We are the tool store of a well-abandonment contractor, and our own workshop will build what you draw. Cut casing strings are lifted out on a steel pin, and we need a twin-spindle hydraulic casing drill to make the hole for it.

1. The outer casing is 22 inch (558.8 mm), give or take 20 mm on diameter for wear, coating and ovality. The strings inside it are cemented. The innermost has an open bore of at least 200 mm.
2. A 95 mm pin must pass through both sides of every string.
3. The casing may carry on above the machine, so the machine has to go on from the side. A diver in gloves must open and close it without tools.
4. Approach, cut and return take no more than 30 minutes.
5. Each drill is rated at 373 N m at the spindle, before motor losses, and 10 kN of thrust. Either drill may have to push alone.
6. Our deck power unit gives one circuit for each drill: 66.5 L/min at a steady 103 bar. Three hoses end in 1/2 inch ISO 7241 B couplers, and one return in a 1/2 inch wing-nut coupler. No electrics go under water.
7. If the oil fails, the machine keeps its grip and the drills stay where they are. The diver can stop either drill on the machine without losing the grip.
8. It works in seawater down to 90 m.
9. Closed, it stays within 3.1 m by 1.7 m, and 0.45 m high. It weighs no more than 800 kg and hangs from our three-leg sling.
10. We build twelve a year. We are a steel fabrication and machine shop. We can't make patterns, moulds or dies, and two fitters do the assembly.

---

**One hole from two sides**

The slowest casing measures 579 mm outside, with 200 mm open in the middle. A 95 mm pin needs room for two holes that don't quite line up, so I cut 107 mm. At the hole's edge the 200 mm bore is still 84.5 mm from the centre (√(100² − 53.5²)). Each side therefore has 289.5 − 84.5 = 205 mm to cut.

At 250 rpm the outer teeth run at 84 m/min, which suits carbide in steel. I feed at 14.2 mm/min, or 0.057 mm a turn. One long drill through both sides would cut for 29 minutes and need about 8 more to cross the bore and return: too slow. Two opposed drills cut for 14.4 minutes. Their thrusts oppose each other, and so do their torques, since the second drill is the first turned half round.

A core cutter makes only a ring of chips. Four brazed teeth, 10 mm wide, take turns on the outer and inner side of a 14.5 mm kerf. At 4,000 N/mm² for such thin chips, 0.057 × 14.5 × 4,000 is 3.3 kN. At a mean radius of 46 mm that is about 150 N m.

**Getting round a casing that doesn't end**

Three shoes 120° apart centre a pipe, and one of them must stand in the mouth that the pipe comes in through. An open horseshoe has nothing there to carry it, so the ring gets a hinged gate with the third clamp in it. With the drills fully back the cutters stand 686 mm apart, and a 579 mm casing passes between them.

Each clamp has a 63 mm piston, which gives 3,117 mm² × 10.3 MPa = 32 kN. Its stroke of 50 mm takes the shoes from a 610 mm circle to a 510 mm one. A gear flow divider gives each cylinder 1.9 L/min, so they close alike at 10 mm/s. Only the seals' friction would keep a rod from turning in its cylinder, and a diver who sets a shoe upright has a hand where 32 kN closes. So each shoe carries a guide, 60 mm wide, that runs back over the clamp's flat top with 1 mm of room and keeps the shoe within about 2° of upright.

The worst load comes when one drill pushes alone. Its feed clutch slips somewhere between 11 and 15 kN. A check valve locks each cylinder, so the far clamp rises to (27.8 + 15)/0.866 = 49 kN, or 158 bar, and the gate's clamp to 41 kN.

Ring and gate are boxes: two 15 mm S355 plates, 81 mm apart, with 12 mm webs. The gate is a beam between hinge and latch, 1,309 mm apart, and bends with 13.1 kN m. Its weakest section, 207 mm deep and cut by the clamp's bolt holes, sees 92 MPa. The latch carries 23.6 kN in double shear, which is 27 MPa in its 24.7 mm pin with a flat on one side. The middles of plate and tongue are up to 21 mm apart, so the pin also bends, at about 195 MPa.

The hinge is sized by the open gate. I estimate 145 kg, hanging 0.84 m out from bushes 58 mm apart, so each bush takes 21 kN. A 50 mm pin in bronze keeps the pressure near 20 MPa, or 25 MPa once the clamp's share is added. Friction then asks for about 120 N at the free end. Past about 8° of tilt the gate's weight beats that friction and can swing it into the diver, so it needs a damper, and a catch to hold it open.

The gate will sag, so the latch tongues have ramps and are relieved 5 mm on top. The latch pin has a 50 mm knob, and a ball plunger keeps it home. It frees the gate after 101 mm of lift. A dowel in the latch plate runs on the pin's flat and stops it at 112 mm, or the diver could pull it right out and drop it.

**Fourteen millimetres a minute**

A feed cylinder of 40 mm would give the thrust, but at this speed it takes 0.018 L/min, which no simple valve meters under water. It would also need a lock valve to hold when the oil fails. A Tr 32 × 5 screw has a lead angle of 3.1° against a friction angle of at least 5.9°, so it holds itself.

For 10 kN the screw needs 23 to 31 N m. A 32 cm³ motor with a 16:1 reducer gives 160 N m at 20 bar, so a bronze cone clutch sits between them and slips near 35 N m. The chain then pulls 1.5 kN. Feed oil of 1.5 L/min gives the cutting speed, and 9.5 L/min gives 93 mm/min for the way back.

The spindle runs 84 mm above the screw. At 15 kN that is 1,260 N m on runners 85 mm apart, or 7.4 kN each, and the spindle's torque adds 1.1 kN. The size 25 runners are rated at 26.5 kN. The bed stands out 320 mm past the frame. Its channel for the nut ends just inside the frame's edge, so the free length is solid.

The spindle motor takes 57 L/min. At 103 bar that is 9.8 kW, or 373 N m at 250 rpm. Two taper roller bearings keep the thrust off the motor. The cutter also runs in a bronze guide bush with about 0.3 mm of play all round. Over the last 24 mm of travel its rear end is past the bush, so only the hole guides it there, and a cone leads it back in. Its teeth are wider than the bush, so a cutter is changed from inside the empty ring.

**Made from plate and bar**

At twelve a year we cut, bend, weld, mill or turn every piece that we make ourselves. Welding moves the frame, so both drill seats are milled afterwards in one set-up, 2 mm deep, and the hinge seats are honed in line. Shims of 0.5 to 1.5 mm take up the welded gap at clamps and hinge.

The end plate sits on two dowels 170 mm apart, one in a reamed hole and one in a slot, because plate and bed are reamed separately. Hinge and latch pins, spindles and clutch sprockets are 420 stainless, valve blocks 316, and shoes and pistons 42CrMo4. Motors, rails, screws, bearings, valves and couplers are bought.

**Oil and order of work**

Each drill has a valve station on the back of the ring, with a red shut-off lever. Hoses of 18 mm outside feed the spindles and leave loops for the 285 mm of travel. The rest are 13 mm. From the clamp valve two hoses go down into the box, where the clamps' lines run, and a pair passes round the hinge pin to the gate. Hand holes underneath reach their joints.

The fitters weld, mill and paint the frame, then fit the frame's clamps, the divider and the gate. Beds, rails and carriages follow, then screw, end plate, chain and clutch, and last cutters and valve stations. Grease nipples serve hinge and runners.

**Against the list**

1. Casing of 539 to 579 mm: met, with 15 mm of radius to spare when open and 14 mm when closed. Bore of 200 mm: met if it lies within 21 mm of the middle (100 − √(58² + 53.5²)); the tips reach 58 mm from the centre, so the smallest usable bore is about 160 mm. How far off it can lie has to be asked of the buyer.
2. Pin of 95 mm: met on size, with 12 mm of room. Alignment is to be tested.
3. Side entry: there is room, but it is not met while the machine hangs from the sling. A leg on the gate would pull it shut, or tip the ring if slackened, so all three eyes stand on bosses on the frame. I estimate the centre of gravity about 15 mm from the ring's middle, and 240 mm towards the hinge with the gate open. Both places are at least 100 mm inside the eyes' triangle. But under a hook 1.2 m above, the ring with its gate open leans by about 12°, and from about 8° the gate swings by itself. The torque of its damper, the load on its catch and a place for both still have to be worked out. Where a casing carries on above, no hook can hang over the ring's middle, so there each eye needs a hoist line of its own instead of the sling, which the buyer has yet to accept. Opening by hand is to be tested, above all on a tilted ring.
4. Time: 18 minutes by sum; to be tested in steel and cement.
5. Torque of 373 N m before motor losses: missed as drawn. It takes 102 bar across the motor, and oil at 10 m/s in 11 mm bores loses more than the 1 bar left, so a larger motor is needed. Thrust of 10 kN: met by sum, with at least 11 kN at a clutch friction of 0.1, but the clutch's slip load is to be tested. I expect 300 to 330 N m at the cutter. The spindles run 179 mm above the shoes, so one drill alone tips the ring with 10 × 0.179 = 1.8 kN m. If the shoes carry the ring's weight too, the worst one needs a friction of about 0.2, and 0.27 at clutch slip. With drill B's red lever shut, the clamps are locked but no longer fed, and drill A alone needs about 0.25 and 0.37. The shoes have teeth for this, but the grip on corroded casing is to be tested.
6. Supply and couplers: met, with 57 + 9.5 = 66.5 L/min a drill, three ISO 7241 B couplers and one wing-nut coupler; no electrics.
7. Stopping a drill: met for drill A by its red lever, and for drill B by its flow control and feed valve, which leave the clamps fed. Loss of oil, or drill B's red lever shut: the screws lock themselves and check valves shut the clamps, but locked oil can lose about 10 bar for each degree it cools. The grip left has to be worked out, and may call for an accumulator at each clamp. Leakage over hours is to be tested.
8. Depth: 90 m is 9.1 bar and the rotary seals are rated for 11; to be tested. Seawater pits 420 stainless, so all pieces made of it need anodes or a better steel.
9. Size and mass: met, at 2.76 by 1.53 by 0.39 m (limit 3.1 by 1.7 by 0.45) and 729 kg of 800, before damper, catch and the other parts still to be added. Each of the three eyes is rated for 1,200 kg in a straight pull, and less on a slanting leg. How level it hangs is to be tested.
10. Tooling: met; no patterns, moulds or dies. Two fitters' hours for twelve a year still have to be added up.

Some weak spots stay open. A 24 inch casing would have only 0.2 mm of room, so larger sizes need shorter clamps and cutters. Depth is judged by eye. The spindle's key is pressed to about 200 MPa in its sleeve, and its life under shocks must be worked out. The nut bracket has two round dowels 68 mm apart, and some brackets will need fitting by hand until one hole becomes a slot.

**What can still catch the diver**

On a leaning ring the gate can swing into the diver. The model that follows has neither the damper nor the catch, and both hold up its release. So does a guard for the cutters, which turn bare beside the casing.

design.py (build123d, millimetres) builds the pieces and their assembly, and ends with product, the parts list, where each made piece names the folder of its shop programs. Its other words: bodies: what moves as one, the first standing still; joins: how the copies of a body hold; joints: a tree, each at 0 in the pose drawn; stops: copies that meet at the end of a range; couples: gears, screws, belts and cables; cables: drawn only; order: each copy with the way it comes from, and how far; show: about six seconds of the product at work; yearly: how many are made in a year; spec: the ratings, loads, sizes and flows of such a product; drives: what moves each axis; tools: tool points with their payload. Part 1 of 4:

FILE: design.py
"""Twin-spindle hydraulic casing drill. X runs along the drills, Y away from the gate, Z along the casing."""
import math

from build123d import *


# ---------------------------------------------------------------- threads: major diameter, pitch, tap drill
M6, M8, M10, M12, M20 = (6, 1, 5), (8, 1.25, 6.8), (10, 1.5, 8.5), (12, 1.75, 10.2), (20, 2.5, 17.5)
M20F, M24F, M25F, M27F, M50F, M88F = (20, 1.5, 18.5), (24, 2, 22), (25, 1.5, 23.5), (27, 2, 25), (50, 1.5, 48.5), (88, 2, 86)
M10F, M16, M16F = (10, 1, 9), (16, 2, 14), (16, 1.5, 14.5)
G14, G38, G12 = (13.157, 1.337, 11.8), (16.662, 1.337, 15.25), (20.955, 1.814, 19)  # ISO 228 ports
CLEAR = {6: 6.6, 8: 9, 10: 11, 12: 13.5, 20: 22}  # clearance holes
HEAD = {6: 10, 8: 13, 10: 16, 12: 18}  # ISO 4762 heads
COUNTERBORE = {6: 11, 8: 15, 10: 17.5, 12: 20}
SINK = 26.9  # countersink for ISO 10642 M12
LEAD_IN, DOWEL, END_DOWEL = 0.8, 10, 8
TIGHT_DOWEL, TIGHT_END_DOWEL = DOWEL - 0.02, END_DOWEL - 0.02  # P7, in the piece that keeps the dowel
SEALED_HOLE, BONDED_SEAL_T = 10.5, 1.5  # for an M10 screw on a bonded seal
KEY_GRIP, SEAL_GRIP, SEAL_SQUEEZE = 0.03, 0.25, 1.4  # P9 key seats; what the rim and the lip of a seal give on their diameters
PORT_DEEP, STUD = 15, 12  # thread of a port, and of the fitting that goes into it


def polar(angle, u, v=0):
    """The point u out along that angle and v to the left of it."""
    c, s = math.cos(math.radians(angle)), math.sin(math.radians(angle))
    return (u * c - v * s, u * s + v * c)


def corner(a, b):
    """Where two sides meet. A side is the angle of its normal and its distance from the origin."""
    turn = math.radians(b[0] - a[0])
    return polar(a[0], a[1], (b[1] - a[1] * math.cos(turn)) / math.sin(turn))


def corners(sides, closed=True):
    return [corner(a, b) for a, b in zip(sides, sides[1:] + sides[:closed])]


def four(x, y):
    return [(x, y), (-x, y), (-x, -y), (x, -y)]


# ---------------------------------------------------------------- ring
FOOT = 15.5  # the machine lies on the heads of the lower clamp bolts
CLAMP_T, SHIM = 80, 1  # the shim under a clamp is picked from 0.5 to 1.5 to suit the welded gap
PLATE, GAP = 15, CLAMP_T + SHIM  # box section: two plates and the webs between them
WEB, WEB_BEND, WEB_IN = 12, 30, 16  # thickness, inside radius, middle of a web from the plate's edge
MID = FOOT + PLATE + GAP / 2
DECK = FOOT + 2 * PLATE + GAP
SLIDE_SEAT_W, SLIDE_SEAT_DEEP = 216, 2  # both drills stand on one plane that is milled after welding
SLIDE_Z = DECK - SLIDE_SEAT_DEEP
IN_LONG, IN_SHORT, IN_GATE = 485, 505, 530  # the opening: a hexagon with its corners cut off
OUT_LONG, OUT_SHORT, OUT_CROWN = 685, 712, 737
WING_END, WING_BACK = 920, 570
LATCH_WING, LATCH_SLOPE = 279, 630
HINGE_SLOPE, HINGE_STEP, HINGE_FLARE = 622, 259, 606
SEAM, SEAM_GAP = 95, 2
FRAME_SIDES = [(60, SEAM + SEAM_GAP / 2), (270, LATCH_WING), (300, LATCH_SLOPE), (0, WING_END), (60, WING_BACK), (30, OUT_SHORT),
               (60, OUT_LONG), (90, OUT_CROWN), (120, OUT_LONG), (150, OUT_SHORT), (120, WING_BACK), (180, WING_END),
               (240, HINGE_SLOPE), (270, HINGE_STEP), (240, HINGE_FLARE), (120, SEAM + SEAM_GAP / 2),
               (180, IN_LONG), (150, IN_SHORT), (120, IN_LONG), (90, IN_SHORT), (60, IN_LONG), (30, IN_SHORT), (0, IN_LONG)]
GATE_SIDES = [(120, SEAM - SEAM_GAP / 2), (240, HINGE_FLARE), (210, OUT_SHORT), (240, OUT_LONG), (270, OUT_CROWN), (300, OUT_LONG),
              (330, OUT_SHORT), (60, SEAM - SEAM_GAP / 2), (330, IN_SHORT), (300, IN_LONG), (270, IN_GATE), (240, IN_LONG), (210, IN_SHORT)]
CLAMP_MOUTH, CLAMP_TAIL_ROOM = 155, 60  # webs end this far from a clamp's middle
BACK_INNER_WEB = corners([(120, CLAMP_MOUTH), (60, IN_LONG + WEB_IN), (90, IN_SHORT + WEB_IN), (120, IN_LONG + WEB_IN), (60, CLAMP_MOUTH)], False)
BACK_OUTER_WEB = corners([(120, CLAMP_TAIL_ROOM), (30, OUT_SHORT - WEB_IN), (60, OUT_LONG - WEB_IN), (90, OUT_CROWN - WEB_IN),
                          (120, OUT_LONG - WEB_IN), (150, OUT_SHORT - WEB_IN), (60, CLAMP_TAIL_ROOM)], False)
LATCH_WEB = corners([(0, 670), (270, LATCH_WING - WEB_IN), (300, LATCH_SLOPE - WEB_IN), (0, 845)], False)
GATE_INNER_WEB = corners([(120, SEAM - 8), (210, IN_SHORT + WEB_IN), (240, IN_LONG + WEB_IN), (180, CLAMP_MOUTH)], False)
GATE_OUTER_WEB = corners([(300, 55), (210, OUT_SHORT - WEB_IN), (240, OUT_LONG - WEB_IN), (180, 100)], False)
WING_WEB_L, WING_WEB_AT = 260, -578  # its length, and its middle along the wing's back edge
HOSE_SLOT, HOSE_SLOT_AT = (90, 34), 35
CROSS_WEB_L, CROSS_WEBS = 220, [(536, 0), (WING_END - WEB_IN, -20)]  # under each bed
EYES, EYE_BOSS = [(700, -195), (-680, -160), (0, 700)], (50, 36)  # round the centre of gravity with the gate open or shut; a boss's diameter and height
HAND_HOLE, HAND_HOLE_AT, HATCH = 90, (220, 155), 180  # in the lower plates, beside the clamps' ports and under the flow divider
DIVIDER, DIVIDER_AT, DIVIDER_PITCH, DIVIDER_SCREWS = (56, 150, 60), (-712, -25), 45, [(0, 66), (0, -66)]  # hangs inside wing B

# ---------------------------------------------------------------- hinge and latch; u, v on the ring's short sides at 210 and 330 deg
HINGE_SIDE, LATCH_SIDE = 210, 330
HINGE_UV, TIE_POST_UV, OPEN_POST_UV = (754, -202), (609, -143), (828, -242)
GATE_SWING, TIE_POST_ROOM = 100, 2  # degrees
SHUT_STOP_W = 30  # a land on the gate's lower plate bridges the seam beside the latch, and stops the gate there
HINGE = polar(HINGE_SIDE, *HINGE_UV)
PIN_D, PIN_PLAY, PIN_HEAD, PIN_HEAD_H = 50, 0.04, 86, 12  # 50 H7/f7
PIN_SCREWS = [polar(a, 34) for a in (30, 150, 270)]
TONGUE, RELIEF, TONGUE_BOSS = 25, 3, 45  # the free end is relieved on both faces
BUSH_D, BUSH_FLANGE, BUSH_LIP = 60, 76, 1.7  # a shim at each flange takes up the welded gaps, as under the clamps
GATE_ROWS = (550, 675)
TONGUE_SCREWS = [(u, v) for u in GATE_ROWS for v in (-66, -22, 22)]
TONGUE_ROOT, TONGUE_U = 45, (532, 694)
HINGE_PLUG_UV = (612, -57)
POST_D, POST_THREAD = 30, 25
PLAIN_POSTS = [polar(HINGE_SIDE, *OPEN_POST_UV), (895, -180)]
BOLTED_POSTS = [polar(HINGE_SIDE, *TIE_POST_UV), (73, 570), (-73, 570)]
LATCH_UV, LATCH_D, LATCH_PLAY = (612, 50), 25, 0.3
LATCH_EYE, LATCH_RELIEF, RAMP_L, RAMP_ANGLE = 26, 5, 19, 15  # in each tongue: room for the pin and for the gate's sag
LATCH = polar(LATCH_SIDE, *LATCH_UV)
LATCH_SCREWS = [(u, v) for u in (565, 655) for v in (124, 187)]
LATCH_TONGUE = [(545, 207), (545, 100), (587, 16), (637, 16), (675, 100), (675, 207)]
LATCH_PLATE_U, LATCH_PLATE_V, LATCH_STEP = (508, 709), (-52, 92), 29
LATCH_PLATE_T, LATCH_PAD_T, LATCH_SEAT = 15, 20, 4
LATCH_ROWS = (52, 8, -35)
LATCH_COLLAR, LATCH_COLLAR_H, LATCH_HANDLE, LATCH_LIFT = 36, 14, 6, 110
LATCH_TOP, LATCH_FLAT, LATCH_STOP_L, LATCH_STOP_DEEP = 112, 9, 50, 55  # a dowel in the latch plate runs on the pin's flat, and keeps the pin from coming out
LATCH_STOP_X = LATCH_FLAT + LATCH_HANDLE / 2 + 0.2
LATCH_TIP = 10  # the pin's taper stands out under the gate
LATCH_L = LATCH_TIP + 2 * PLATE + GAP + LATCH_PAD_T
DETENT_D, DETENT_FLOOR, DETENT_SET = 20, 2.9, 0.2  # a groove for the ball plunger, which is set back so far from the bore
DECK_PLUGS = [(0, 627), (395, -450)]  # plugged holes in the frame and in the gate

# ---------------------------------------------------------------- clamps; x runs outward from the body's nose
CLAMPS = [(30, 356), (150, 356), (270, 373)]  # angle, and distance of the nose from the centre
GATE_NECK = CLAMPS[2][1] - CLAMPS[0][1]  # the gate's shoe is so much longer, which puts all three shoes on one circle
CLAMP_W, CLAMP_L, CLAMP_BEVEL, CLAMP_TAIL = 204, 354, 40, 70
CLAMP_BOLTS = [(259 + x, y) for x, y in [(75, 0), (0, 75), (-75, 0), (0, -75)]]
CLAMP_HOLES = [(x, y) for x in (36, 81, 131) for y in (37, -37)]  # tapped for packing pieces
CYLINDER, CYLINDER_L, ROD, STROKE, ROD_OUT = 63, 100, 45, 50, 4  # 32 kN at 103 bar
CYLINDER_MOUTH, MOUTH_L, MOUTH_CONE = 66, 19, 4  # the rod end's port opens into a wider mouth, and a cone of 20 deg leads the seal into the bore
CROSS_WAY, GALLERY, GALLERY_X, GALLERY_Y = 11, 14, 206, 70
CLAMP_Z, RELEASE_Z, PILOT_Z, LOAD_Z = 18, -15, -25, -3.5  # heights of the galleries, and of the way from the check valve to the cylinder
CROSS_WAYS = [(GALLERY_X, CLAMP_Z), (GALLERY_X, (RELEASE_Z + PILOT_Z) / 2), (238, 4)]  # clamp, release, and a way past for the next clamp's oil
GALLERY_SEAT, FEED_HOLE, LINK_HOLE, LINK_X = (24, 28), 7, 6, 14.5
CARTRIDGE_X, CARTRIDGE_SEAT = CYLINDER_L - FEED_HOLE / 2, (28, 4)
CAVITY = [(M20F[2], 30), (16.5, 48), (14.5, 66)]  # three-port cavity, diameter and depth: each seal touches only its own land
LAND, LAND_CONE, LAND_SEALS = 4, 1.4, (36, 54)  # width of a seal, length of its 30 deg lead-in, depths of the two seals
SHIM_X = 160
GLAND_W, GLAND_H, GLAND_T, GLAND_SPIGOT, GLAND_NOSE = 92, 78, 26, 10, 8
GLAND_SCREWS = four(33, 27)
PISTON_NOSE, PISTON_HEAD, PISTON_SEAL = 8, 24, (53, 16)
ROD_SPIGOT, ROD_SPIGOT_L, SHOE_PIN, SHOE_PIN_HOLE = 25, 17, 7, 8.2
PISTON_L = CYLINDER_L + GLAND_T + 1
SHOE_W, SHOE_H, SHOE_L, SHOE_T, SHOE_NECK, SHOE_R = 95, 70, 24, 8, 62, 305
SHOE_TEETH, SHOE_PITCH, SHOE_CUT, SHOE_FLUTE = 10, 6, 1.8, 6  # crests 0.5 wide
SHOE_LEAD, SHOE_LEAD_ANGLE = 6, 30  # the lower edge is bevelled, to find its way over the casing's end
SHOE_GUIDE_W, SHOE_GUIDE_L, SHOE_GUIDE_T, SHOE_GUIDE_STEP = 60, 100, 12, 6  # its tail runs 1 mm above the clamp's flat top

# ---------------------------------------------------------------- slides; x from the ring's centre, z from the deck
SCREW_Z, SPINDLE_Z = 42, 126
GUIDE_T, GUIDE_W, GUIDE_H, GUIDE_SCREW_Y, GUIDE_DOWEL_Y = 35, 210, 200, 88, 55
GUIDE_BORE, GUIDE_LIP, GUIDE_LIP_T = 125, 116, 4  # a bush for cutters up to 114.3 fits this seat
BED_X, BED_L, BED_W, BED_T, RAIL_SEAT = IN_LONG + GUIDE_T, 720, 198, 22, 20
CHANNEL_W, CHANNEL_R, CHANNEL_FLOOR = 102, 5, 12
BED_SCREWS = [(x, y) for x in (50, 145, 240, 335) for y in (30, -30)]
BED_DOWELS = [(97, 0), (287, 0)]
RAIL_Y, RAIL_W, RAIL_H, RAIL_PITCH, RAIL_SINK = 85, 23, 22, 60, 9  # size 25 profile rail
RAIL_HOLES = [RAIL_PITCH * (k + 0.5) for k in range(BED_L // RAIL_PITCH)]
RUNNER_W, RUNNER_L, RUNNER_H, RUNNER_HOLES, LUBRICATOR_L = 48, 84, 40, four(17.5, 17.5), 15
FEED_IN, FEED_BACK, LEAD = 263, 22, 5
END_X, END_T, END_H, END_Y, END_R = BED_X + BED_L, 40, 92, 97, 9
END_SCREWS = [(y, 11 - SCREW_Z) for y in (-62, -42, 42, 62)]
HEEL_L, HEEL_W, HEEL_H, HEEL_SUNK = 60, 160, 40, 10.5  # a block under the bed's end props the end plate against the thrust
HEEL_SCREWS, HEEL_END_SCREWS = [(x - HEEL_L / 2, y) for x, y in four(15, 22)], [(y, -26) for y in (55, -55)]  # up into the bed, and from the end plate
END_DOWELS, END_DOWEL_DEEP = [(y, 10 - SCREW_Z) for y in (-RAIL_Y, RAIL_Y)], 17
END_DOWEL_SLOT = (10, END_DOWEL + 0.04)  # one dowel locates the end plate; the one on the motor's side keeps it level, in a slot along their line
CHAIN_PITCH, TEETH, LINKS, ROLLER, TOOTH_W, SPROCKET_D = 9.525, 15, 54, 6.35, 5.3, 49.7  # ISO 606 06B-1
CENTRES = (LINKS - TEETH) / 2 * CHAIN_PITCH
PITCH_R = CHAIN_PITCH / 2 / math.sin(math.pi / TEETH)
CASE_R, CASE_ROOM, CASE_T, LID_T, GASKET, GASKET_SET = 38, 30, 25, 8, 1, 0.85
CASE_SCREWS = [(x, y) for x in (28, -CENTRES / 2, -CENTRES - 28) for y in (37, -37)]
CASE_X = END_X + END_T + GASKET_SET
LID_X = CASE_X + CASE_T + GASKET_SET
FEED_PILOT, FEED_SCREWS = 50, four(30, 30)
# taper roller bearings: bore, outside, width, inner ring, outer ring, roller, rollers, raceway angle, roller lean, apex, apex to roller
B32005 = (25, 47, 15, 15, 11.5, 5.2, 19, 15.996, 13.995, -65.17, 74.429)
B30210 = (50, 90, 21.75, 20, 17, 9.4, 20, 15.996, 14.12, -127.99, 143.474)
THRUST_BORE, SPINDLE_BORE = B32005[1] - 0.03, B30210[1] - 0.03  # N7 seats for the cups
THRUST_SEATS, THRUST_SHOULDER = (23, 27), 41  # the two cups' shoulders in the end plate
SCREW_D, SCREW_SEAL, JOURNAL = 32, 30, 20
SCREW_X = IN_LONG + 3
LOCK_X, LOCK_NUT_H = END_X + THRUST_SEATS[1] + B32005[2], 7
HUB_D, HUB_WASHER_T = 33, 3  # the clutch's spring load goes through a bronze washer on to the lock nut
SPROCKET_X = LOCK_X + LOCK_NUT_H + HUB_WASHER_T
CHAIN_Z, SLEEVE_L, SQUARE, SQUARE_L = 5.5, 25, 26, 7
CLUTCH_D, CLUTCH_PLATE_T, CLUTCH_RIM, CLUTCH_ANGLE = 58, 10, 1, 20  # a greased cone clutch, bronze in steel
CAP_D, CAP_L, CAP_SKIRT, CAP_SPRING, SPRING_H, SPRINGS, TOMMY = 70, 40, 12, 7.5, 2.75, 3, 10
CAP_X = SPROCKET_X + SLEEVE_L + CLUTCH_RIM
SPRING_X = CAP_X + CAP_L - CAP_SPRING
CLUTCH_NUT_X, CLUTCH_NUT_AF, CLUTCH_NUT_H = SPRING_X + SPRINGS * SPRING_H, 50, 14
CLUTCH_KEY, CLUTCH_KEY_X = (6, 6, 20, 3.5), CAP_X + 22  # DIN 6885: width, height, length, depth in the shaft

# ---------------------------------------------------------------- carriages and spindles
CARRIAGE_X, CARRIAGE_L, CARRIAGE_W, CARRIAGE_FLANGE = 815, 137, 250, 28
RISER_W, RISER_T, RISER_LIP, RUNNERS = 60, 20, 4, (26, 111)
DOWEL_SLOT = (12, DOWEL + 0.02)  # for the housing's second dowel
RISER_Z = RAIL_SEAT + RUNNER_H
CARRIAGE_FOOT = RISER_Z + RISER_T - SPINDLE_Z
CROWN, CROWN_R, BELLY = 65, 12, 56
BRACKET_W, BRACKET_L, BRACKET_Z, BRACKET_ROW, BRACKET_SCREWS = 92, 76, 14, 34, (30, 64)
NUT_D, NUT_L, NUT_FLANGE, NUT_SCREWS = 44, 68, (84, 46, 12), four(33, 13)
CHANNEL_L = CARRIAGE_X + BRACKET_L + FEED_BACK - BED_X  # its end stops the nut bracket on the way back
TAIL_COLLAR = CARRIAGE_X - NUT_FLANGE[2] - FEED_IN - BED_X  # the tail bush's collar stops the nut on the way in
CUP_SEATS, CUP_SHOULDER = (41, 90), 78
WINDOW, WINDOW_Z, WINDOW_DEEP, PORT_RING_SEAT = (50, 28, 42), 49, 3, 15.5  # grease port: long side, short side, width
SEAL_CAP_D, SEAL_CAP_T, SEAL_CAP_L, SEAL_D = 116, 8, 21, 80
RETAINER_BORE, RETAINER_T = 66, 3
SEAL_CAP_SCREWS = [polar(a, 51.5) for a in (45, 135, 225, 315)]
ADAPTER_L, ADAPTER_SPIGOT, ADAPTER_BORE = 100, 10, 62
ADAPTER_SCREWS = [polar(a, 54) for a in (45, 135, 225, 315)]
SAE_PILOT, SAE_BOLTS, SAE_FLANGE = 82.55, 106.4, 14  # SAE J744 A, two bolts
MOTOR_X, MOTOR_PORTS, MOTOR_TOP = CARRIAGE_X + CARRIAGE_L + ADAPTER_L, (20, 74), 50
SPINDLE_X, SPINDLE_HEAD, SPINDLE_L, TAIL_D, TAIL_L = 806, 60, 186, 32, 50
FRONT_CONE = CARRIAGE_X + CUP_SEATS[0] - B30210[2] - SPINDLE_X
REAR_CONE = CARRIAGE_X + CUP_SEATS[1] + B30210[2] - SPINDLE_X
SPINDLE_KEY = (10, 8, 45, 5)
DRIVE_SLEEVE_D, DRIVE_SLEEVE_L, SLEEVE_SCREW_Z = 55, 103, 78
COUPLING_D, COUPLING_L, COUPLING_PILOT, COUPLING_STUD = 62, 44, 32, 38
COUPLING_FLATS, COUPLING_FLAT_L = 55, 16
COUPLING_GROOVE = (COUPLING_D - 2, 4, 3)  # diameter, where it starts, its width
SHANK, SHANK_DEEP, DOG, DOG_L, DOG_HOLE, DOG_Z, DRIVE_SCREW_L = 40, 36, 12, 8, 12.1, 18, 20  # two dog-point screws drive the cutter
COUPLING_X = SPINDLE_X - COUPLING_L
CUTTER_X, CUTTER_D, CUTTER_BORE, BARREL_L, BARREL_THREAD = 323, 101.6, 82.6, 395, 26
ARBOR_STUD, ARBOR_FLANGE, ARBOR_CONE = 24, 10, 7
ARBOR_X = CUTTER_X + BARREL_L - ARBOR_STUD
GULLET, TOOTH = (24, 14, 3), (6, 10, 16)
HOLE_D, CORE_D = 107, 78  # outer and inner teeth take turns: chips 10 wide leave a kerf of 14.5, past the barrel on both sides
END_RELIEF, SIDE_RELIEF, BACK_TAPER = 10, 10, 2  # degrees
PRY_SLOT, PRY_SLOTS = (60, 16), (110, 220, 320)  # in one side of the barrel: for levering the core out, for water and chips, and for a hook spanner
GUARD_X, GUARD_L, GUARD_W, GUARD_T, GUARD_BEND, GUARD_H, GUARD_SKIRT = 928, 154, 124, 3, 5, 30, (57, 134)
GUARD_SCREWS, GUARD_STRIP = [(12, 14), (12, -14)], (54, 16, 2)

# ---------------------------------------------------------------- valve stations; x runs outward, y along the ring
STATIONS = [(60, 648, 27), (120, 638, -42)]  # angle of the side, u and v of the block's middle
BLOCK_L, BLOCK_W, BLOCK_H, BLOCK_SCREWS = 176, 78, 88, [(-23, 31), (-23, -31)]
P_X, T_X, LOW, HIGH, END_PORT_Y, BLOCK_BORE, END_BORE, LONG_BORE = -70, 46, 18, 64, 18, 12, 11, 14
FEED_VALVE, CLAMP_VALVE, UNION_L = (46, 46), (64, 64), 36  # width and length of the valves, and the swivel union ahead of each
VALVE_H, VALVE_PORT, VALVE_SLOT = 58, 42, 10
CLAMP_SUPPLY = (-CLAMP_VALVE[0] / 2, 18, 14)  # the clamp valve's own pressure port
BALL_VALVE_Z, BALL_VALVE_STEM, BALL_VALVE_L = 32, 112, 150
CLIP_AT, CLIP_TURN, CLIP_LANE, CLIP_LEVELS, CLIP_H = (660, 210), 50, 20, (18, 44), 60
BIG_HOSE, SMALL_HOSE = 18, 13


# ---------------------------------------------------------------- features that many pieces use
DOWN, UP = (Align.CENTER, Align.CENTER, Align.MAX), (Align.CENTER, Align.CENTER, Align.MIN)
PX, NX, PY, NY, PZ, NZ = (1, 0, 0), (-1, 0, 0), (0, 1, 0), (0, -1, 0), (0, 0, 1), (0, 0, -1)


def facing(normal, points):
    """Places on a face with that outward normal."""
    return Locations(*[Plane(p, z_dir=normal).location for p in points])


def on_top(points, z):
    return facing(PZ, [(x, y, z) for x, y in points])


def beneath(points, z=0):
    return facing(NZ, [(x, y, z) for x, y in points])


def hole(d, depth):
    Cylinder(d / 2, depth, align=DOWN, mode=Mode.SUBTRACT)


def drilled(d, depth):
    """A hole that ends in the drill's point."""
    hole(d, depth)
    with Locations((0, 0, -depth)):
        Cone(0, d / 2, 0.3 * d, align=DOWN, mode=Mode.SUBTRACT)


def seat(d, depth):
    """A bore with a lead-in."""
    hole(d, depth)
    Cone(d / 2, d / 2 + LEAD_IN, LEAD_IN, align=DOWN, mode=Mode.SUBTRACT)


def tapped(thread, depth):
    """A blind thread, drilled three pitches deeper."""
    hole(thread[0], depth)
    hole(thread[2], depth + 3 * thread[1])


def counterbored(size, depth, sunk):
    hole(CLEAR[size], depth)
    hole(COUNTERBORE[size], sunk)


def countersunk(depth):
    hole(CLEAR[12], depth)
    Cone(CLEAR[12] / 2, SINK / 2, (SINK - CLEAR[12]) / 2, align=DOWN, mode=Mode.SUBTRACT)


def contour(steps, inside=False, edge=LEAD_IN):
    """Points (r, z) along turned steps (diameter, z where it ends[, diameter there]), with each outside corner chamfered."""
    way, points, z = -1 if inside else 1, [], 0
    for k, (d, end, *taper) in enumerate(steps):
        last = taper[0] if taper else d
        before = way * (d - steps[k - 1][-1 if len(steps[k - 1]) > 2 else 0]) / 2 if k else 2 * edge
        after = way * (last - steps[k + 1][0]) / 2 if k + 1 < len(steps) else 2 * edge
        a, b = (min(edge, drop, (end - z) / 3) if drop > 0 and not taper else 0 for drop in (before, after))
        for point in [(d / 2 - way * a, z), (d / 2, z + a), (last / 2, end - b), (last / 2 - way * b, end)]:
            if not points or math.dist(point, points[-1]) > 1e-6:
                points.append(point)
        z = end
    return points


def half_section(outside, inside=None, edge=LEAD_IN):
    """The half section of a turned piece; a step of diameter 0 inside is solid."""
    outer = contour(outside, edge=edge)
    inner = contour(inside, True, edge) if inside else [(0, 0), (0, outer[-1][1])]
    with BuildSketch(Plane.XZ) as section:
        with BuildLine():
            Polyline(*outer, *inner[::-1], close=True)
        make_face()
    return section.sketch


def groove(d0, d1, z, width):
    """The section of a groove between two diameters."""
    with BuildSketch(Plane.XZ) as section:
        with Locations((min(d0, d1) / 2, z)):
            Rectangle(abs(d1 - d0) / 2, width, align=Align.MIN)
    return section.sketch


def outline(points, radius=0, plane=Plane.XY):
    with BuildSketch(plane) as shape:
        with BuildLine():
            Polyline(*points, close=True)
        make_face()
        if radius:
            fillet(shape.vertices(), radius)
    return shape.sketch


def hexagon(flats, z=0):
    with BuildSketch(Plane.XY.offset(z)) as shape:
        RegularPolygon(flats / 2, 6, major_radius=False)
    return shape.sketch


def keyway(key, bore, length):
    """A broached keyway towards +x."""
    Box(keyway_top(key, bore), key[0], length, align=(Align.MIN, Align.CENTER, Align.MIN), mode=Mode.SUBTRACT)


def keyway_top(key, bore):
    return bore / 2 + key[1] - key[3] + 0.3


def key_seat(key, shaft, z, tight=0):
    """The outline of a key on its seat's floor, on the +x side of a shaft along z."""
    with BuildSketch(Plane((shaft / 2 - key[3], 0, z), x_dir=PZ, z_dir=PX)) as shape:
        SlotOverall(key[2], key[0] - tight)
    return shape.sketch


# ---------------------------------------------------------------- ring
def clamp_bolts(clamps):
    return [polar(angle, nose + x, y) for angle, nose in clamps for x, y in CLAMP_BOLTS]


def both_slides(points):
    return [(way * x, way * y) for way in (1, -1) for x, y in points]


def on_station(station, points):
    return [polar(station[0], station[1] + x, station[2] + y) for x, y in points]


def valve_screws(valve):
    return [(way * (valve[0] / 2 - 6), way * (valve[1] / 2 - 9)) for way in (1, -1)]


FEED_VALVE_Y = BLOCK_W / 2 + UNION_L + FEED_VALVE[1] / 2
CLAMP_VALVE_Y = FEED_VALVE_Y + FEED_VALVE[1] / 2 + UNION_L + CLAMP_VALVE[1] / 2
VALVE_HOLES = [p for station, valve, y in [(STATIONS[0], FEED_VALVE, FEED_VALVE_Y), (STATIONS[1], FEED_VALVE, FEED_VALVE_Y), (STATIONS[1], CLAMP_VALVE, CLAMP_VALVE_Y)]
               for p in on_station(station, [(P_X + a, y + b) for a, b in valve_screws(valve)])]
BLOCK_HOLES = [p for station in STATIONS for p in on_station(station, BLOCK_SCREWS)]
CLIP_HOLES = [CLIP_AT, (-CLIP_AT[0], CLIP_AT[1])]
GUIDE_HOLES = both_slides([(IN_LONG + GUIDE_T / 2, y) for y in (GUIDE_SCREW_Y, -GUIDE_SCREW_Y)])
BED_HOLES = both_slides([(BED_X + x, y) for x, y in BED_SCREWS])
DECK_DOWELS = both_slides([(BED_X + x, y) for x, y in BED_DOWELS] + [(IN_LONG + GUIDE_T / 2, y) for y in (GUIDE_DOWEL_Y, -GUIDE_DOWEL_Y)])
PIN_HOLES = [(HINGE[0] + x, HINGE[1] + y) for x, y in PIN_SCREWS]
LATCH_HOLES = [polar(LATCH_SIDE, *p) for p in LATCH_SCREWS]
TONGUE_HOLES = [polar(HINGE_SIDE, *p) for p in TONGUE_SCREWS]
LATCH_PLATE_HOLES = [[polar(LATCH_SIDE, u, v) for v in LATCH_ROWS] for u in GATE_ROWS]
DIVIDER_HOLES = [(DIVIDER_AT[0] + x, DIVIDER_AT[1] + y) for x, y in DIVIDER_SCREWS]
HAND_HOLES = [polar(CLAMPS[k][0], CLAMPS[k][1] + HAND_HOLE_AT[0], way * HAND_HOLE_AT[1]) for k, way in [(0, 1), (1, -1), (1, 1), (2, -1)]]
GATE_PLUGS = [DECK_PLUGS[1], polar(HINGE_SIDE, *HINGE_PLUG_UV)]


def make_frame_top():
    with BuildPart() as plate:
        extrude(outline(corners(FRAME_SIDES), 3), PLATE, dir=PZ)
        with Locations((0, 0, PLATE)):
            Box(2 * WING_END + 10, SLIDE_SEAT_W, SLIDE_SEAT_DEEP, align=DOWN, mode=Mode.SUBTRACT)
        with on_top(clamp_bolts(CLAMPS[:2]), PLATE):
            hole(CLEAR[20], PLATE)
        with on_top([HINGE], PLATE):
            seat(PIN_D, PLATE)
        with on_top(BOLTED_POSTS, PLATE):
            hole(CLEAR[12], PLATE)
        with on_top(PLAIN_POSTS + LATCH_HOLES, PLATE):
            countersunk(PLATE)
        with on_top(DECK_DOWELS, PLATE):
            hole(TIGHT_DOWEL, PLATE)
        for thread, points in [(M12, BED_HOLES + GUIDE_HOLES), (M8, PIN_HOLES + BLOCK_HOLES + CLIP_HOLES + DIVIDER_HOLES), (M6, VALVE_HOLES), (M24F, DECK_PLUGS[:1])]:
            with on_top(points, PLATE):
                hole(thread[0], PLATE)
    return plate.part


def make_frame_bottom():
    with BuildPart() as plate:
        extrude(outline(corners(FRAME_SIDES), 3), PLATE, dir=PZ)
        with beneath(clamp_bolts(CLAMPS[:2])):
            hole(CLEAR[20], PLATE)
        with beneath([HINGE]):
            hole(PIN_D, PLATE)
        with beneath(BOLTED_POSTS + PLAIN_POSTS + LATCH_HOLES):
            countersunk(PLATE)
        with beneath(HAND_HOLES[:3]):
            hole(HAND_HOLE, PLATE)
        with BuildSketch():
            with Locations(DIVIDER_AT):
                RectangleRounded(HATCH, HATCH, 20)
        extrude(amount=PLATE, mode=Mode.SUBTRACT)
    return plate.part


def make_gate_top():
    with BuildPart() as plate:
        extrude(outline(corners(GATE_SIDES), 3), PLATE, dir=PZ)
        with on_top(TONGUE_HOLES, PLATE):
            countersunk(PLATE)
        for d, points in [(CLEAR[20], clamp_bolts(CLAMPS[2:])), (LATCH_D, [LATCH]), (M8[0], LATCH_PLATE_HOLES[0]), (M12[0], LATCH_PLATE_HOLES[1]), (M24F[0], GATE_PLUGS)]:
            with on_top(points, PLATE):
                hole(d, PLATE)
    return plate.part


def make_gate_bottom():
    with BuildPart() as plate:
        extrude(outline(corners(GATE_SIDES), 3), PLATE, dir=PZ)
        extrude(outline([polar(LATCH_SIDE, LATCH_UV[0] + u, SEAM - SEAM_GAP / 2 + v) for u, v in four(SHUT_STOP_W / 2, SEAM_GAP)]), PLATE, dir=PZ)
        with beneath(TONGUE_HOLES):
            countersunk(PLATE)
        for d, points in [(CLEAR[20], clamp_bolts(CLAMPS[2:])), (LATCH_D, [LATCH]), (HAND_HOLE, HAND_HOLES[3:])]:
            with beneath(points):
                hole(d, PLATE)
    return plate.part


def bent_web(points):
    """A strip on edge, bent along its middle line."""
    with BuildPart() as web:
        with BuildLine() as middle:
            FilletPolyline(*points, radius=WEB_BEND + WEB / 2)
        with BuildSketch(Plane(points[0], x_dir=PZ, z_dir=Vector(points[1]) - Vector(points[0]))):
            Rectangle(GAP, WEB, align=(Align.MIN, Align.CENTER))
        sweep(path=middle.wire())
    return web.part


def make_back_inner_web():
    return bent_web(BACK_INNER_WEB)


def make_back_outer_web():
    return bent_web(BACK_OUTER_WEB)


def make_latch_web():
    return bent_web(LATCH_WEB)


def make_gate_inner_web():
    return bent_web(GATE_INNER_WEB)


def make_gate_outer_web():
    return bent_web(GATE_OUTER_WEB)


def make_wing_web():
    with BuildPart() as web:
        with BuildSketch():
            Rectangle(WING_WEB_L, GAP)
            with Locations((HOSE_SLOT_AT, 0)):
                SlotOverall(*HOSE_SLOT, mode=Mode.SUBTRACT)
        extrude(amount=WEB)
    return web.part


def make_cross_web():
    with BuildPart() as web:
        Box(CROSS_WEB_L, GAP, WEB, align=UP)
    return web.part


def make_eye_boss():  # welded on to the frame, for a lifting eye
    with BuildPart() as boss:
        revolve(half_section([EYE_BOSS]), Axis.Z)
        with on_top([(0, 0)], EYE_BOSS[1]):
            hole(M20[0], EYE_BOSS[1])
    return boss.part


POST = [(POST_D, GAP)]


def make_post():  # ties the two plates together; one of them stops the open gate
    with BuildPart() as post:
        revolve(half_section(POST), Axis.Z)
        with on_top([(0, 0)], GAP):
            tapped(M12, POST_THREAD)
        with beneath([(0, 0)]):
            tapped(M12, POST_THREAD)
    return post.part


# ---------------------------------------------------------------- hinge and latch
def from_hinge(points):
    return [(u - HINGE_UV[0], v - HINGE_UV[1]) for u, v in points]


def stop_side(post, swing, hand):
    """The tongue's edge that runs off its boss and meets a post when the gate has swung so far."""
    (u, v), = from_hinge([post])
    return (math.degrees(math.atan2(v, u) + hand * math.acos((TONGUE_BOSS + POST_D / 2) / math.hypot(u, v))) + swing, TONGUE_BOSS)


TONGUE_STEP = -SEAM + 8 - HINGE_UV[1]


def make_hinge_tongue():  # the two seats are drilled and honed in line once both tongues are screwed into the welded gate
    shut, wide = stop_side(TIE_POST_UV, -TIE_POST_ROOM, 1), stop_side(OPEN_POST_UV, GATE_SWING, -1)
    edge = corners([wide, (0, TONGUE_U[1] - HINGE_UV[0]), (90, TONGUE_ROOT - HINGE_UV[1]), (180, HINGE_UV[0] - TONGUE_U[0]), (90, TONGUE_STEP), shut], False)
    with BuildPart() as tongue:
        with BuildSketch():
            with BuildLine():
                FilletPolyline(polar(*wide), *edge, polar(*shut), radius=5)
                ThreePointArc(polar(*shut), polar(-60, TONGUE_BOSS), polar(*wide))
            make_face()
        extrude(amount=TONGUE, dir=PZ)
        with Locations((0, TONGUE_STEP - 1, RELIEF / 2), (0, TONGUE_STEP - 1, TONGUE - RELIEF / 2)):
            Box(600, 200, RELIEF, align=(Align.CENTER, Align.MAX, Align.CENTER), mode=Mode.SUBTRACT)
        with on_top([(0, 0)], TONGUE - RELIEF):
            seat(BUSH_D, TONGUE)
        with beneath([(0, 0)], RELIEF):
            seat(BUSH_D, LEAD_IN)
        with on_top(from_hinge(TONGUE_SCREWS), TONGUE):
            hole(M12[0], TONGUE)
    return tongue.part


LATCH_TONGUE_STEP = SEAM + 8 - LATCH_UV[1]
RAMP_TOP = (0, min(v for _, v in LATCH_TONGUE) + RAMP_L - LATCH_UV[1], TONGUE - LATCH_RELIEF)


def from_latch(points):
    return [(u - LATCH_UV[0], v - LATCH_UV[1]) for u, v in points]


def make_latch_tongue():
    with BuildPart() as tongue:
        extrude(outline(from_latch(LATCH_TONGUE), 10), TONGUE, dir=PZ)
        with Locations((0, LATCH_TONGUE_STEP, RELIEF - LATCH_RELIEF / 2), (0, LATCH_TONGUE_STEP, TONGUE - LATCH_RELIEF / 2)):
            Box(200, 200, LATCH_RELIEF, align=(Align.CENTER, Align.MAX, Align.CENTER), mode=Mode.SUBTRACT)
        with Locations(Location(RAMP_TOP, (RAMP_ANGLE, 0, 0))):
            Box(200, 2 * RAMP_L, TONGUE, align=(Align.CENTER, Align.MAX, Align.MIN), mode=Mode.SUBTRACT)
        with on_top([(0, 0)], TONGUE - LATCH_RELIEF):
            seat(LATCH_EYE, TONGUE)
        with on_top(from_latch(LATCH_SCREWS), TONGUE):
            hole(M12[0], TONGUE)
    return tongue.part


HINGE_BUSH_L = BUSH_LIP + TONGUE - 2 * RELIEF
HINGE_BUSH = [(BUSH_FLANGE, BUSH_LIP), (BUSH_D + 0.09, HINGE_BUSH_L)], [(PIN_D + 0.08, HINGE_BUSH_L)], 0.5  # the bore closes by 0.08 when pressed in


def make_hinge_bush():  # its flange is the gate's thrust washer
    with BuildPart() as bush:
        revolve(half_section(*HINGE_BUSH), Axis.Z)
    return bush.part


PIN_L = 2 * PLATE + GAP
HINGE_PIN = [(PIN_D - 6, 6, PIN_D - PIN_PLAY), (PIN_D - PIN_PLAY, PIN_L), (PIN_HEAD, PIN_L + PIN_HEAD_H)]
GREASE_WAYS = [PLATE + TONGUE / 2, PIN_L - PLATE - TONGUE / 2]
GREASE_WAY_L, GREASE_HOLE, NIPPLE_THREAD = PIN_L + PIN_HEAD_H - GREASE_WAYS[0] + 4, 4, 8


def make_hinge_pin():
    with BuildPart() as pin:
        revolve(half_section(HINGE_PIN), Axis.Z)
        with on_top(PIN_SCREWS, PIN_L + PIN_HEAD_H):
            counterbored(8, PIN_HEAD_H, 5)
        with on_top([(0, 0)], PIN_L + PIN_HEAD_H):
            hole(M10F[0], NIPPLE_THREAD)
            hole(M10F[2], GREASE_WAY_L)
        with facing(PX, [(PIN_D / 2, 0, z) for z in GREASE_WAYS]):
            hole(GREASE_HOLE, PIN_D / 2)
    return pin.part


def make_latch_plate():
    (u0, v0), (u1, v1), (_, step) = from_latch([*zip(LATCH_PLATE_U, LATCH_PLATE_V), (0, LATCH_STEP)])
    inner, outer = (from_latch([(u, v) for v in LATCH_ROWS]) for u in GATE_ROWS)
    with BuildPart() as plate:
        extrude(outline([(u0, v0), (u1, v0), (u1, v1), (u0, v1)], 3), LATCH_PAD_T, dir=PZ)
        with Locations((0, step, LATCH_PLATE_T)):
            Box(300, 200, LATCH_PAD_T, align=(Align.CENTER, Align.MAX, Align.MIN), mode=Mode.SUBTRACT)
        with on_top([(0, 0)], LATCH_PAD_T):
            seat(LATCH_D, LATCH_PAD_T)
        with facing(PY, [(0, v1, LATCH_PAD_T / 2)]):  # for the ball plunger
            hole(M12[0], v1)
        with facing(PY, [(LATCH_STOP_X, v1, LATCH_PAD_T / 2)]):  # for the dowel that stops the latch pin
            hole(HANDLE_HOLE, LATCH_STOP_DEEP)
        with on_top(inner, LATCH_PAD_T):
            counterbored(8, LATCH_PAD_T, LATCH_PAD_T - LATCH_SEAT)
        with on_top(outer[:2], LATCH_PAD_T):
            counterbored(12, LATCH_PAD_T, LATCH_PAD_T - LATCH_SEAT)
        with on_top(outer[2:], LATCH_PAD_T):
            hole(CLEAR[12], LATCH_PAD_T)
    return plate.part


KNOB_Z = LATCH_L + LATCH_COLLAR_H
LATCH_SHANK, DETENT_Z = LATCH_D - LATCH_PLAY, LATCH_L - LATCH_PAD_T / 2
DETENT_MOUTH = DETENT_FLOOR + LATCH_SHANK - DETENT_D  # flanks of 45 deg
LATCH_PIN = [(LATCH_D - 8, LATCH_TIP, LATCH_SHANK), (LATCH_SHANK, DETENT_Z - DETENT_MOUTH / 2), (LATCH_SHANK, DETENT_Z - DETENT_FLOOR / 2, DETENT_D), (DETENT_D, DETENT_Z + DETENT_FLOOR / 2),
             (DETENT_D, DETENT_Z + DETENT_MOUTH / 2, LATCH_SHANK), (LATCH_SHANK, LATCH_L), (LATCH_COLLAR, KNOB_Z), (9.4, KNOB_Z + 4), (M12[0], KNOB_Z + 19)]
HANDLE_HOLE = LATCH_HANDLE - 0.02
LATCH_FLAT_Z = DETENT_Z - LATCH_TOP - LATCH_HANDLE / 2  # the flat's lower end meets the dowel


def make_latch_pin():
    with BuildPart() as pin:
        revolve(half_section(LATCH_PIN), Axis.Z)
        with facing(PX, [(LATCH_COLLAR / 2, 0, KNOB_Z - LATCH_COLLAR_H / 2)]):
            hole(HANDLE_HOLE, LATCH_COLLAR)
        with Locations((LATCH_FLAT, 0, LATCH_FLAT_Z)):
            Box(LATCH_D, LATCH_D, LATCH_L - LATCH_FLAT_Z, align=(Align.MIN, Align.CENTER, Align.MIN), mode=Mode.SUBTRACT)
    return pin.part


# ---------------------------------------------------------------- clamps
CLAMP_OUTLINE = [(x, way * (CLAMP_W / 2 - y)) for way in (-1, 1) for x, y in [(0, CLAMP_BEVEL), (CLAMP_BEVEL, 0), (CLAMP_L - CLAMP_TAIL, 0), (CLAMP_L, CLAMP_TAIL)][::-way]]
GALLERIES = [(GALLERY_Y, CLAMP_Z), (-GALLERY_Y, RELEASE_Z), (GALLERY_Y, PILOT_Z)]
CAVITIES = [(CARTRIDGE_X, GALLERY_Y), (CARTRIDGE_X, -GALLERY_Y)]  # for the check valve and for the rod end's bleed plug
CLAMP_PORTS = {way: [(x, way * CLAMP_W / 2, z) for x, z in CROSS_WAYS] for way in (1, -1)}
CAP_END_PORT = (CARTRIDGE_X, CLAMP_W / 2, LOAD_Z)
LINK_START = Vector(LINK_X, -math.sqrt(CYLINDER_MOUTH ** 2 / 4 - RELEASE_Z ** 2), RELEASE_Z)
LINK_WAY, LINK_L = Vector(1, -1, 0).normalized(), (GALLERY_Y + LINK_START.Y) * math.sqrt(2)


def make_clamp_body():
    with BuildPart() as body:
        extrude(outline(CLAMP_OUTLINE), CLAMP_T / 2, both=True)
        with facing(NX, [(0, 0, 0)]):
            hole(CYLINDER, CYLINDER_L)
            seat(CYLINDER_MOUTH, MOUTH_L)
        with facing(NX, [(MOUTH_L, 0, 0)]):
            Cone(CYLINDER / 2, CYLINDER_MOUTH / 2, MOUTH_CONE, align=DOWN, mode=Mode.SUBTRACT)
        with facing(NX, [(0, y, z) for y, z in GLAND_SCREWS]):
            tapped(M10, 18)
        with on_top(CLAMP_BOLTS, CLAMP_T / 2):
            tapped(M20, 34)
        with beneath(CLAMP_BOLTS, -CLAMP_T / 2):
            tapped(M20, 34)
        with on_top(CLAMP_HOLES, CLAMP_T / 2):
            tapped(M8, 9)
        # oil ways: a gallery across the tail for each line, others along the sides, and from there into the two ends of the bore
        with on_top(CAVITIES, CLAMP_T / 2):
            hole(*CARTRIDGE_SEAT)
            tapped(M20F, CARTRIDGE_SEAT[1] + STUD + 2.5)
            for step in CAVITY:
                hole(*step)
        for (_, depth), (d, _) in zip(CAVITY, CAVITY[1:]):
            with on_top(CAVITIES, CLAMP_T / 2 - depth):
                Cone(d / 2, d / 2 + LEAD_IN, LAND_CONE, align=DOWN, mode=Mode.SUBTRACT)
        for way, ports in CLAMP_PORTS.items():
            with facing((0, way, 0), ports):
                tapped(G14, PORT_DEEP)
                hole(CROSS_WAY, CLAMP_W / 2)
        with facing(NX, [(0, y, z) for y, z in GALLERIES]):
            hole(*GALLERY_SEAT)
            tapped(G38, GALLERY_SEAT[1] + PORT_DEEP)
            drilled(GALLERY, GALLERY_X + CROSS_WAY / 2 + 1)
        with facing(PY, [CAP_END_PORT]):
            tapped(G14, PORT_DEEP)
            hole(FEED_HOLE, CLAMP_W / 2 - 20)
        with facing(-LINK_WAY, [LINK_START - LINK_WAY * 8]):
            hole(LINK_HOLE, LINK_L + 8)
    return body.part


def make_clamp_shim():
    with BuildPart() as shim:
        extrude(outline([(max(x, SHIM_X), y) for x, y in CLAMP_OUTLINE if x]), SHIM, dir=PZ)
        with on_top(CLAMP_BOLTS, SHIM):
            hole(CLEAR[20], SHIM)
    return shim.part


GLAND_L = GLAND_T + GLAND_SPIGOT + GLAND_NOSE
WIPER, ROD_SEAL, GLAND_RING = (53, 5), (55, 14, 8), (CYLINDER_MOUTH - 4, GLAND_T + 3.5, 3.4)  # seat's diameter, where it starts, its width
GLAND = [(118, GLAND_T), (CYLINDER_MOUTH - 0.05, GLAND_T + GLAND_SPIGOT), (56, GLAND_L)], [WIPER, (ROD + 0.05, GLAND_L)]

def make_gland():
    with BuildPart() as gland:
        revolve(half_section(*GLAND), Axis.Z)
        extrude(outline(four(GLAND_W / 2, GLAND_H / 2), 6), GLAND_L, dir=PZ, mode=Mode.INTERSECT)
        revolve(groove(ROD, *ROD_SEAL), Axis.Z, mode=Mode.SUBTRACT)
        revolve(groove(CYLINDER_MOUTH, *GLAND_RING), Axis.Z, mode=Mode.SUBTRACT)
        with beneath(GLAND_SCREWS):
            counterbored(10, GLAND_T, 10)
    return gland.part


PISTON = [(40, PISTON_NOSE), (CYLINDER - 0.3, PISTON_NOSE + PISTON_HEAD), (ROD - 0.03, PISTON_L - 4), (ROD - 0.03, PISTON_L, ROD - 3), (ROD_SPIGOT - 0.1, PISTON_L + ROD_SPIGOT_L)]
PISTON_GROOVE = (PISTON_SEAL[0], PISTON_NOSE + (PISTON_HEAD - PISTON_SEAL[1]) / 2, PISTON_SEAL[1])


def make_piston():
    with BuildPart() as piston:
        revolve(half_section(PISTON), Axis.Z)
        revolve(groove(CYLINDER, *PISTON_GROOVE), Axis.Z, mode=Mode.SUBTRACT)
        with facing(PY, [(0, ROD_SPIGOT / 2, PISTON_L + SHOE_PIN)]):
            hole(SHOE_PIN_HOLE, ROD_SPIGOT)
    return piston.part


SHOE_GROOVES = [SHOE_H / 2 - 2 - SHOE_PITCH * k for k in range(SHOE_TEETH)]
SHOE_LEAD_H = SHOE_LEAD / math.tan(math.radians(SHOE_LEAD_ANGLE))


def make_shoe(neck=0):  # z points to the casing, y up
    face = SHOE_L + neck
    tip = face + SHOE_R - math.sqrt(SHOE_R ** 2 - SHOE_W ** 2 / 4)
    with BuildPart() as shoe:
        with BuildSketch(Plane.XZ) as plan:
            with BuildLine():
                Polyline((SHOE_W / 2, tip), (SHOE_W / 2, face - SHOE_T / 2), (SHOE_NECK / 2, face - SHOE_T), (SHOE_NECK / 2, 0),
                         (-SHOE_NECK / 2, 0), (-SHOE_NECK / 2, face - SHOE_T), (-SHOE_W / 2, face - SHOE_T / 2), (-SHOE_W / 2, tip))
                ThreePointArc((-SHOE_W / 2, tip), (0, face), (SHOE_W / 2, tip))
            make_face()
            fillet([v for v in plan.vertices() if abs(v.Y - face + SHOE_T) < 0.01], 6.5)
        extrude(amount=SHOE_H / 2, both=True)
        with Locations(*[Location((0, y, face + SHOE_R), (90, 0, 0)) for y in SHOE_GROOVES]):  # teeth against slipping along the casing
            Torus(SHOE_R + SHOE_CUT - SHOE_FLUTE / 2, SHOE_FLUTE / 2, mode=Mode.SUBTRACT)
        with facing(NY, [(0, -SHOE_H / 2, face + SHOE_R)]):
            Cone(SHOE_R, SHOE_R + SHOE_LEAD, SHOE_LEAD_H, align=DOWN, mode=Mode.SUBTRACT)
        with beneath([(0, 0)]):
            seat(ROD_SPIGOT, ROD_SPIGOT_L + 1)
        with facing(PY, [(0, SHOE_H / 2, SHOE_PIN)]):
            hole(SHOE_PIN_HOLE, SHOE_H / 2)
            hole(M8[0], SHOE_H)
    return shoe.part


def make_gate_shoe():
    return make_shoe(GATE_NECK)


def make_shoe_guide():  # stands on the shoe, under its screw; y runs back over the clamp, which keeps the shoe upright
    with BuildPart() as guide:
        with Locations((0, -SHOE_PIN, 0)):
            Box(SHOE_GUIDE_W, SHOE_GUIDE_L + SHOE_PIN, SHOE_GUIDE_T, align=(Align.CENTER, Align.MIN, Align.MIN))
        with Locations((0, SHOE_PIN, 0)):
            Box(SHOE_GUIDE_W, SHOE_GUIDE_L, SHOE_GUIDE_STEP, align=(Align.CENTER, Align.MIN, Align.MIN), mode=Mode.SUBTRACT)
        with on_top([(0, 0)], SHOE_GUIDE_T):
            hole(CLEAR[8], SHOE_GUIDE_T)
    return guide.part


# ---------------------------------------------------------------- slides; pieces that stand across a slide have z along it and y up
def make_bed():
    with BuildPart() as bed:
        Box(BED_L, BED_W, RAIL_SEAT, align=(Align.MIN, Align.CENTER, Align.MIN))
        Box(BED_L, 2 * RAIL_Y - RAIL_W, BED_T, align=(Align.MIN, Align.CENTER, Align.MIN))  # the rails' shoulders
        with BuildSketch(Plane.XY.offset(CHANNEL_FLOOR)):
            RectangleRounded(2 * CHANNEL_L, CHANNEL_W, CHANNEL_R)
        extrude(amount=BED_T, mode=Mode.SUBTRACT)
        with on_top(BED_SCREWS, CHANNEL_FLOOR):
            countersunk(CHANNEL_FLOOR)
        with on_top(BED_DOWELS, CHANNEL_FLOOR):
            hole(DOWEL, CHANNEL_FLOOR)
        with on_top([(x, y) for x in RAIL_HOLES for y in (RAIL_Y, -RAIL_Y)], RAIL_SEAT):
            hole(M6[0], RAIL_SEAT)
        with facing(PX, [(BED_L, y, z + SCREW_Z) for y, z in END_SCREWS]):
            tapped(M10, 25)
        with facing(PX, [(BED_L, y, z + SCREW_Z) for y, z in END_DOWELS]):
            hole(TIGHT_END_DOWEL, END_DOWEL_DEEP)
        with beneath([(BED_L + x, y) for x, y in HEEL_SCREWS]):
            tapped(M10, 13)
    return bed.part


def make_heel_block():  # drawn up to the end plate first, then tightened to the bed
    with BuildPart() as heel:
        Box(HEEL_L, HEEL_W, HEEL_H, align=(Align.MAX, Align.CENTER, Align.MAX))
        with beneath(HEEL_SCREWS, -HEEL_H):
            counterbored(10, HEEL_H, HEEL_SUNK)
        with facing(PX, [(0, y, z) for y, z in HEEL_END_SCREWS]):
            tapped(M10, 25)
    return heel.part


TAIL_SEAT, TAIL_HOLE = (26, 25), JOURNAL + 2
BUSH_SCREW_Z, DIMPLE = (GUIDE_T - GUIDE_LIP_T) / 2, (6.5, 3)  # a set screw keys the guide bush


def make_guide_plate():
    with BuildPart() as guide:
        Box(GUIDE_W, GUIDE_H, GUIDE_T, align=(Align.CENTER, Align.MIN, Align.MIN))
        with on_top([(0, SPINDLE_Z)], GUIDE_T):
            seat(GUIDE_BORE, GUIDE_T - GUIDE_LIP_T)
            hole(GUIDE_LIP, GUIDE_T)
        with on_top([(0, SCREW_Z)], GUIDE_T):
            seat(*TAIL_SEAT)
            hole(TAIL_HOLE, GUIDE_T)
        with facing(PY, [(x, GUIDE_H, GUIDE_T / 2) for x in (GUIDE_SCREW_Y, -GUIDE_SCREW_Y)]):
            counterbored(12, GUIDE_H, 13)
        with facing(PY, [(0, GUIDE_H, GUIDE_LIP_T + BUSH_SCREW_Z)]):
            hole(M6[0], GUIDE_H - SPINDLE_Z)
        with facing(NY, [(x, 0, GUIDE_T / 2) for x in (GUIDE_DOWEL_Y, -GUIDE_DOWEL_Y)]):
            hole(DOWEL, 18)
    return guide.part


GUIDE_BUSH = [(GUIDE_BORE + 0.15, GUIDE_T - GUIDE_LIP_T)], [(CUTTER_D + 0.7, GUIDE_T - GUIDE_LIP_T)], 1.5


def make_guide_bush():
    with BuildPart() as bush:
        revolve(half_section(*GUIDE_BUSH), Axis.Z)
        with facing(PY, [(0, GUIDE_BORE / 2 + 1, BUSH_SCREW_Z)]):
            hole(DIMPLE[0], DIMPLE[1] + 1)
    return bush.part


TAIL_BUSH_L = TAIL_SEAT[1] + TAIL_COLLAR
TAIL_BUSH = [(TAIL_SEAT[0] + 0.06, TAIL_SEAT[1]), (42, TAIL_BUSH_L)], [(JOURNAL + 0.5, TAIL_SEAT[1] + 4), (SCREW_D + 1, TAIL_BUSH_L)], 0.5


def make_tail_bush():  # steadies the screw's free end
    with BuildPart() as bush:
        revolve(half_section(*TAIL_BUSH), Axis.Z)
    return bush.part


def case_outline():
    """Round the screw at the origin and the feed motor beside it."""
    return outline([(CASE_R, END_H / 2), (-CENTRES - CASE_R, END_H / 2), (-CENTRES - CASE_R, -END_H / 2), (CASE_R, -END_H / 2)], END_R)


END_SEAL, END_SUNK = (SCREW_SEAL, 52, 7), 11 + BONDED_SEAL_T  # the sea presses the seal on to a shoulder
FEED_RING_SEAT, RING_RECESS = FEED_PILOT + 5.5, 1.5  # for O-rings of 2 under a flange

LOWER_END_SCREWS = [(y, z - SCREW_Z) for y, z in HEEL_END_SCREWS]


def make_end_plate():
    far, foot = -CENTRES - CASE_R, -SCREW_Z - HEEL_H
    with BuildPart() as plate:
        extrude(outline([(END_Y, END_H / 2), (far, END_H / 2), (far, -END_H / 2), (-END_Y, -END_H / 2), (-END_Y, foot), (END_Y, foot)], END_R), END_T, dir=PZ)
        with beneath([(0, 0)]):
            seat(*END_SEAL[1:])
        with beneath([(0, 0)], END_SEAL[2]):
            seat(THRUST_BORE, THRUST_SEATS[0] - END_SEAL[2])
        with on_top([(0, 0)], END_T):
            seat(THRUST_BORE, END_T - THRUST_SEATS[1])
            hole(THRUST_SHOULDER, END_T)
        with beneath([(-CENTRES, 0)]):
            hole(FEED_RING_SEAT, RING_RECESS)
            hole(FEED_PILOT, END_T)
        with beneath([(x - CENTRES, y) for x, y in FEED_SCREWS]):
            tapped(M6, 13)
        with beneath(END_DOWELS[1:]):
            hole(END_DOWEL, END_DOWEL_DEEP)
        with BuildSketch():
            with Locations(END_DOWELS[0]):
                SlotOverall(*END_DOWEL_SLOT)
        extrude(amount=END_DOWEL_DEEP, mode=Mode.SUBTRACT)
        with on_top(END_SCREWS, END_T):
            hole(SEALED_HOLE, END_T)
            hole(COUNTERBORE[10], END_SUNK)
        with on_top(LOWER_END_SCREWS, END_T):
            counterbored(10, END_T, END_SUNK - BONDED_SEAL_T)
        with on_top(CASE_SCREWS, END_T):
            tapped(M6, 13)
    return plate.part


def case_wall(thick):
    with BuildPart() as wall:
        extrude(case_outline(), thick, dir=PZ)
        with BuildSketch():
            with Locations((-CENTRES / 2, 0)):
                SlotCenterToCenter(CENTRES, 2 * CASE_ROOM)
            with Locations(*CASE_SCREWS):
                Circle(CLEAR[6] / 2)
        extrude(amount=thick, mode=Mode.SUBTRACT)
    return wall.part


def make_chain_case():
    return case_wall(CASE_T)


def make_case_gasket():  # squeezed to GASKET_SET
    return case_wall(GASKET)


LID_SEAL, LID_HOLE = (SCREW_SEAL, 42, 7), 36


def make_case_lid():
    with BuildPart() as lid:
        extrude(case_outline(), LID_T, dir=PZ)
        with on_top([(0, 0)], LID_T):
            seat(LID_SEAL[1], LID_SEAL[2])
            hole(LID_HOLE, LID_T)
        with on_top(CASE_SCREWS, LID_T):
            hole(CLEAR[6], LID_T)
    return lid.part


def tooth_gaps(phase, z):
    with BuildSketch(Plane.XY.offset(z)) as gaps:
        with PolarLocations(PITCH_R, TEETH, phase):
            Circle(ROLLER / 2 + 0.1)
            x, y = polar(118, ROLLER / 2 + 0.1)
            Polygon((x, -y), (x + 6, -y - 6 * math.tan(math.radians(28))), (x + 6, y + 6 * math.tan(math.radians(28))), (x, y), align=None)
    return gaps.sketch


SPROCKET_L = SLEEVE_L + SQUARE_L
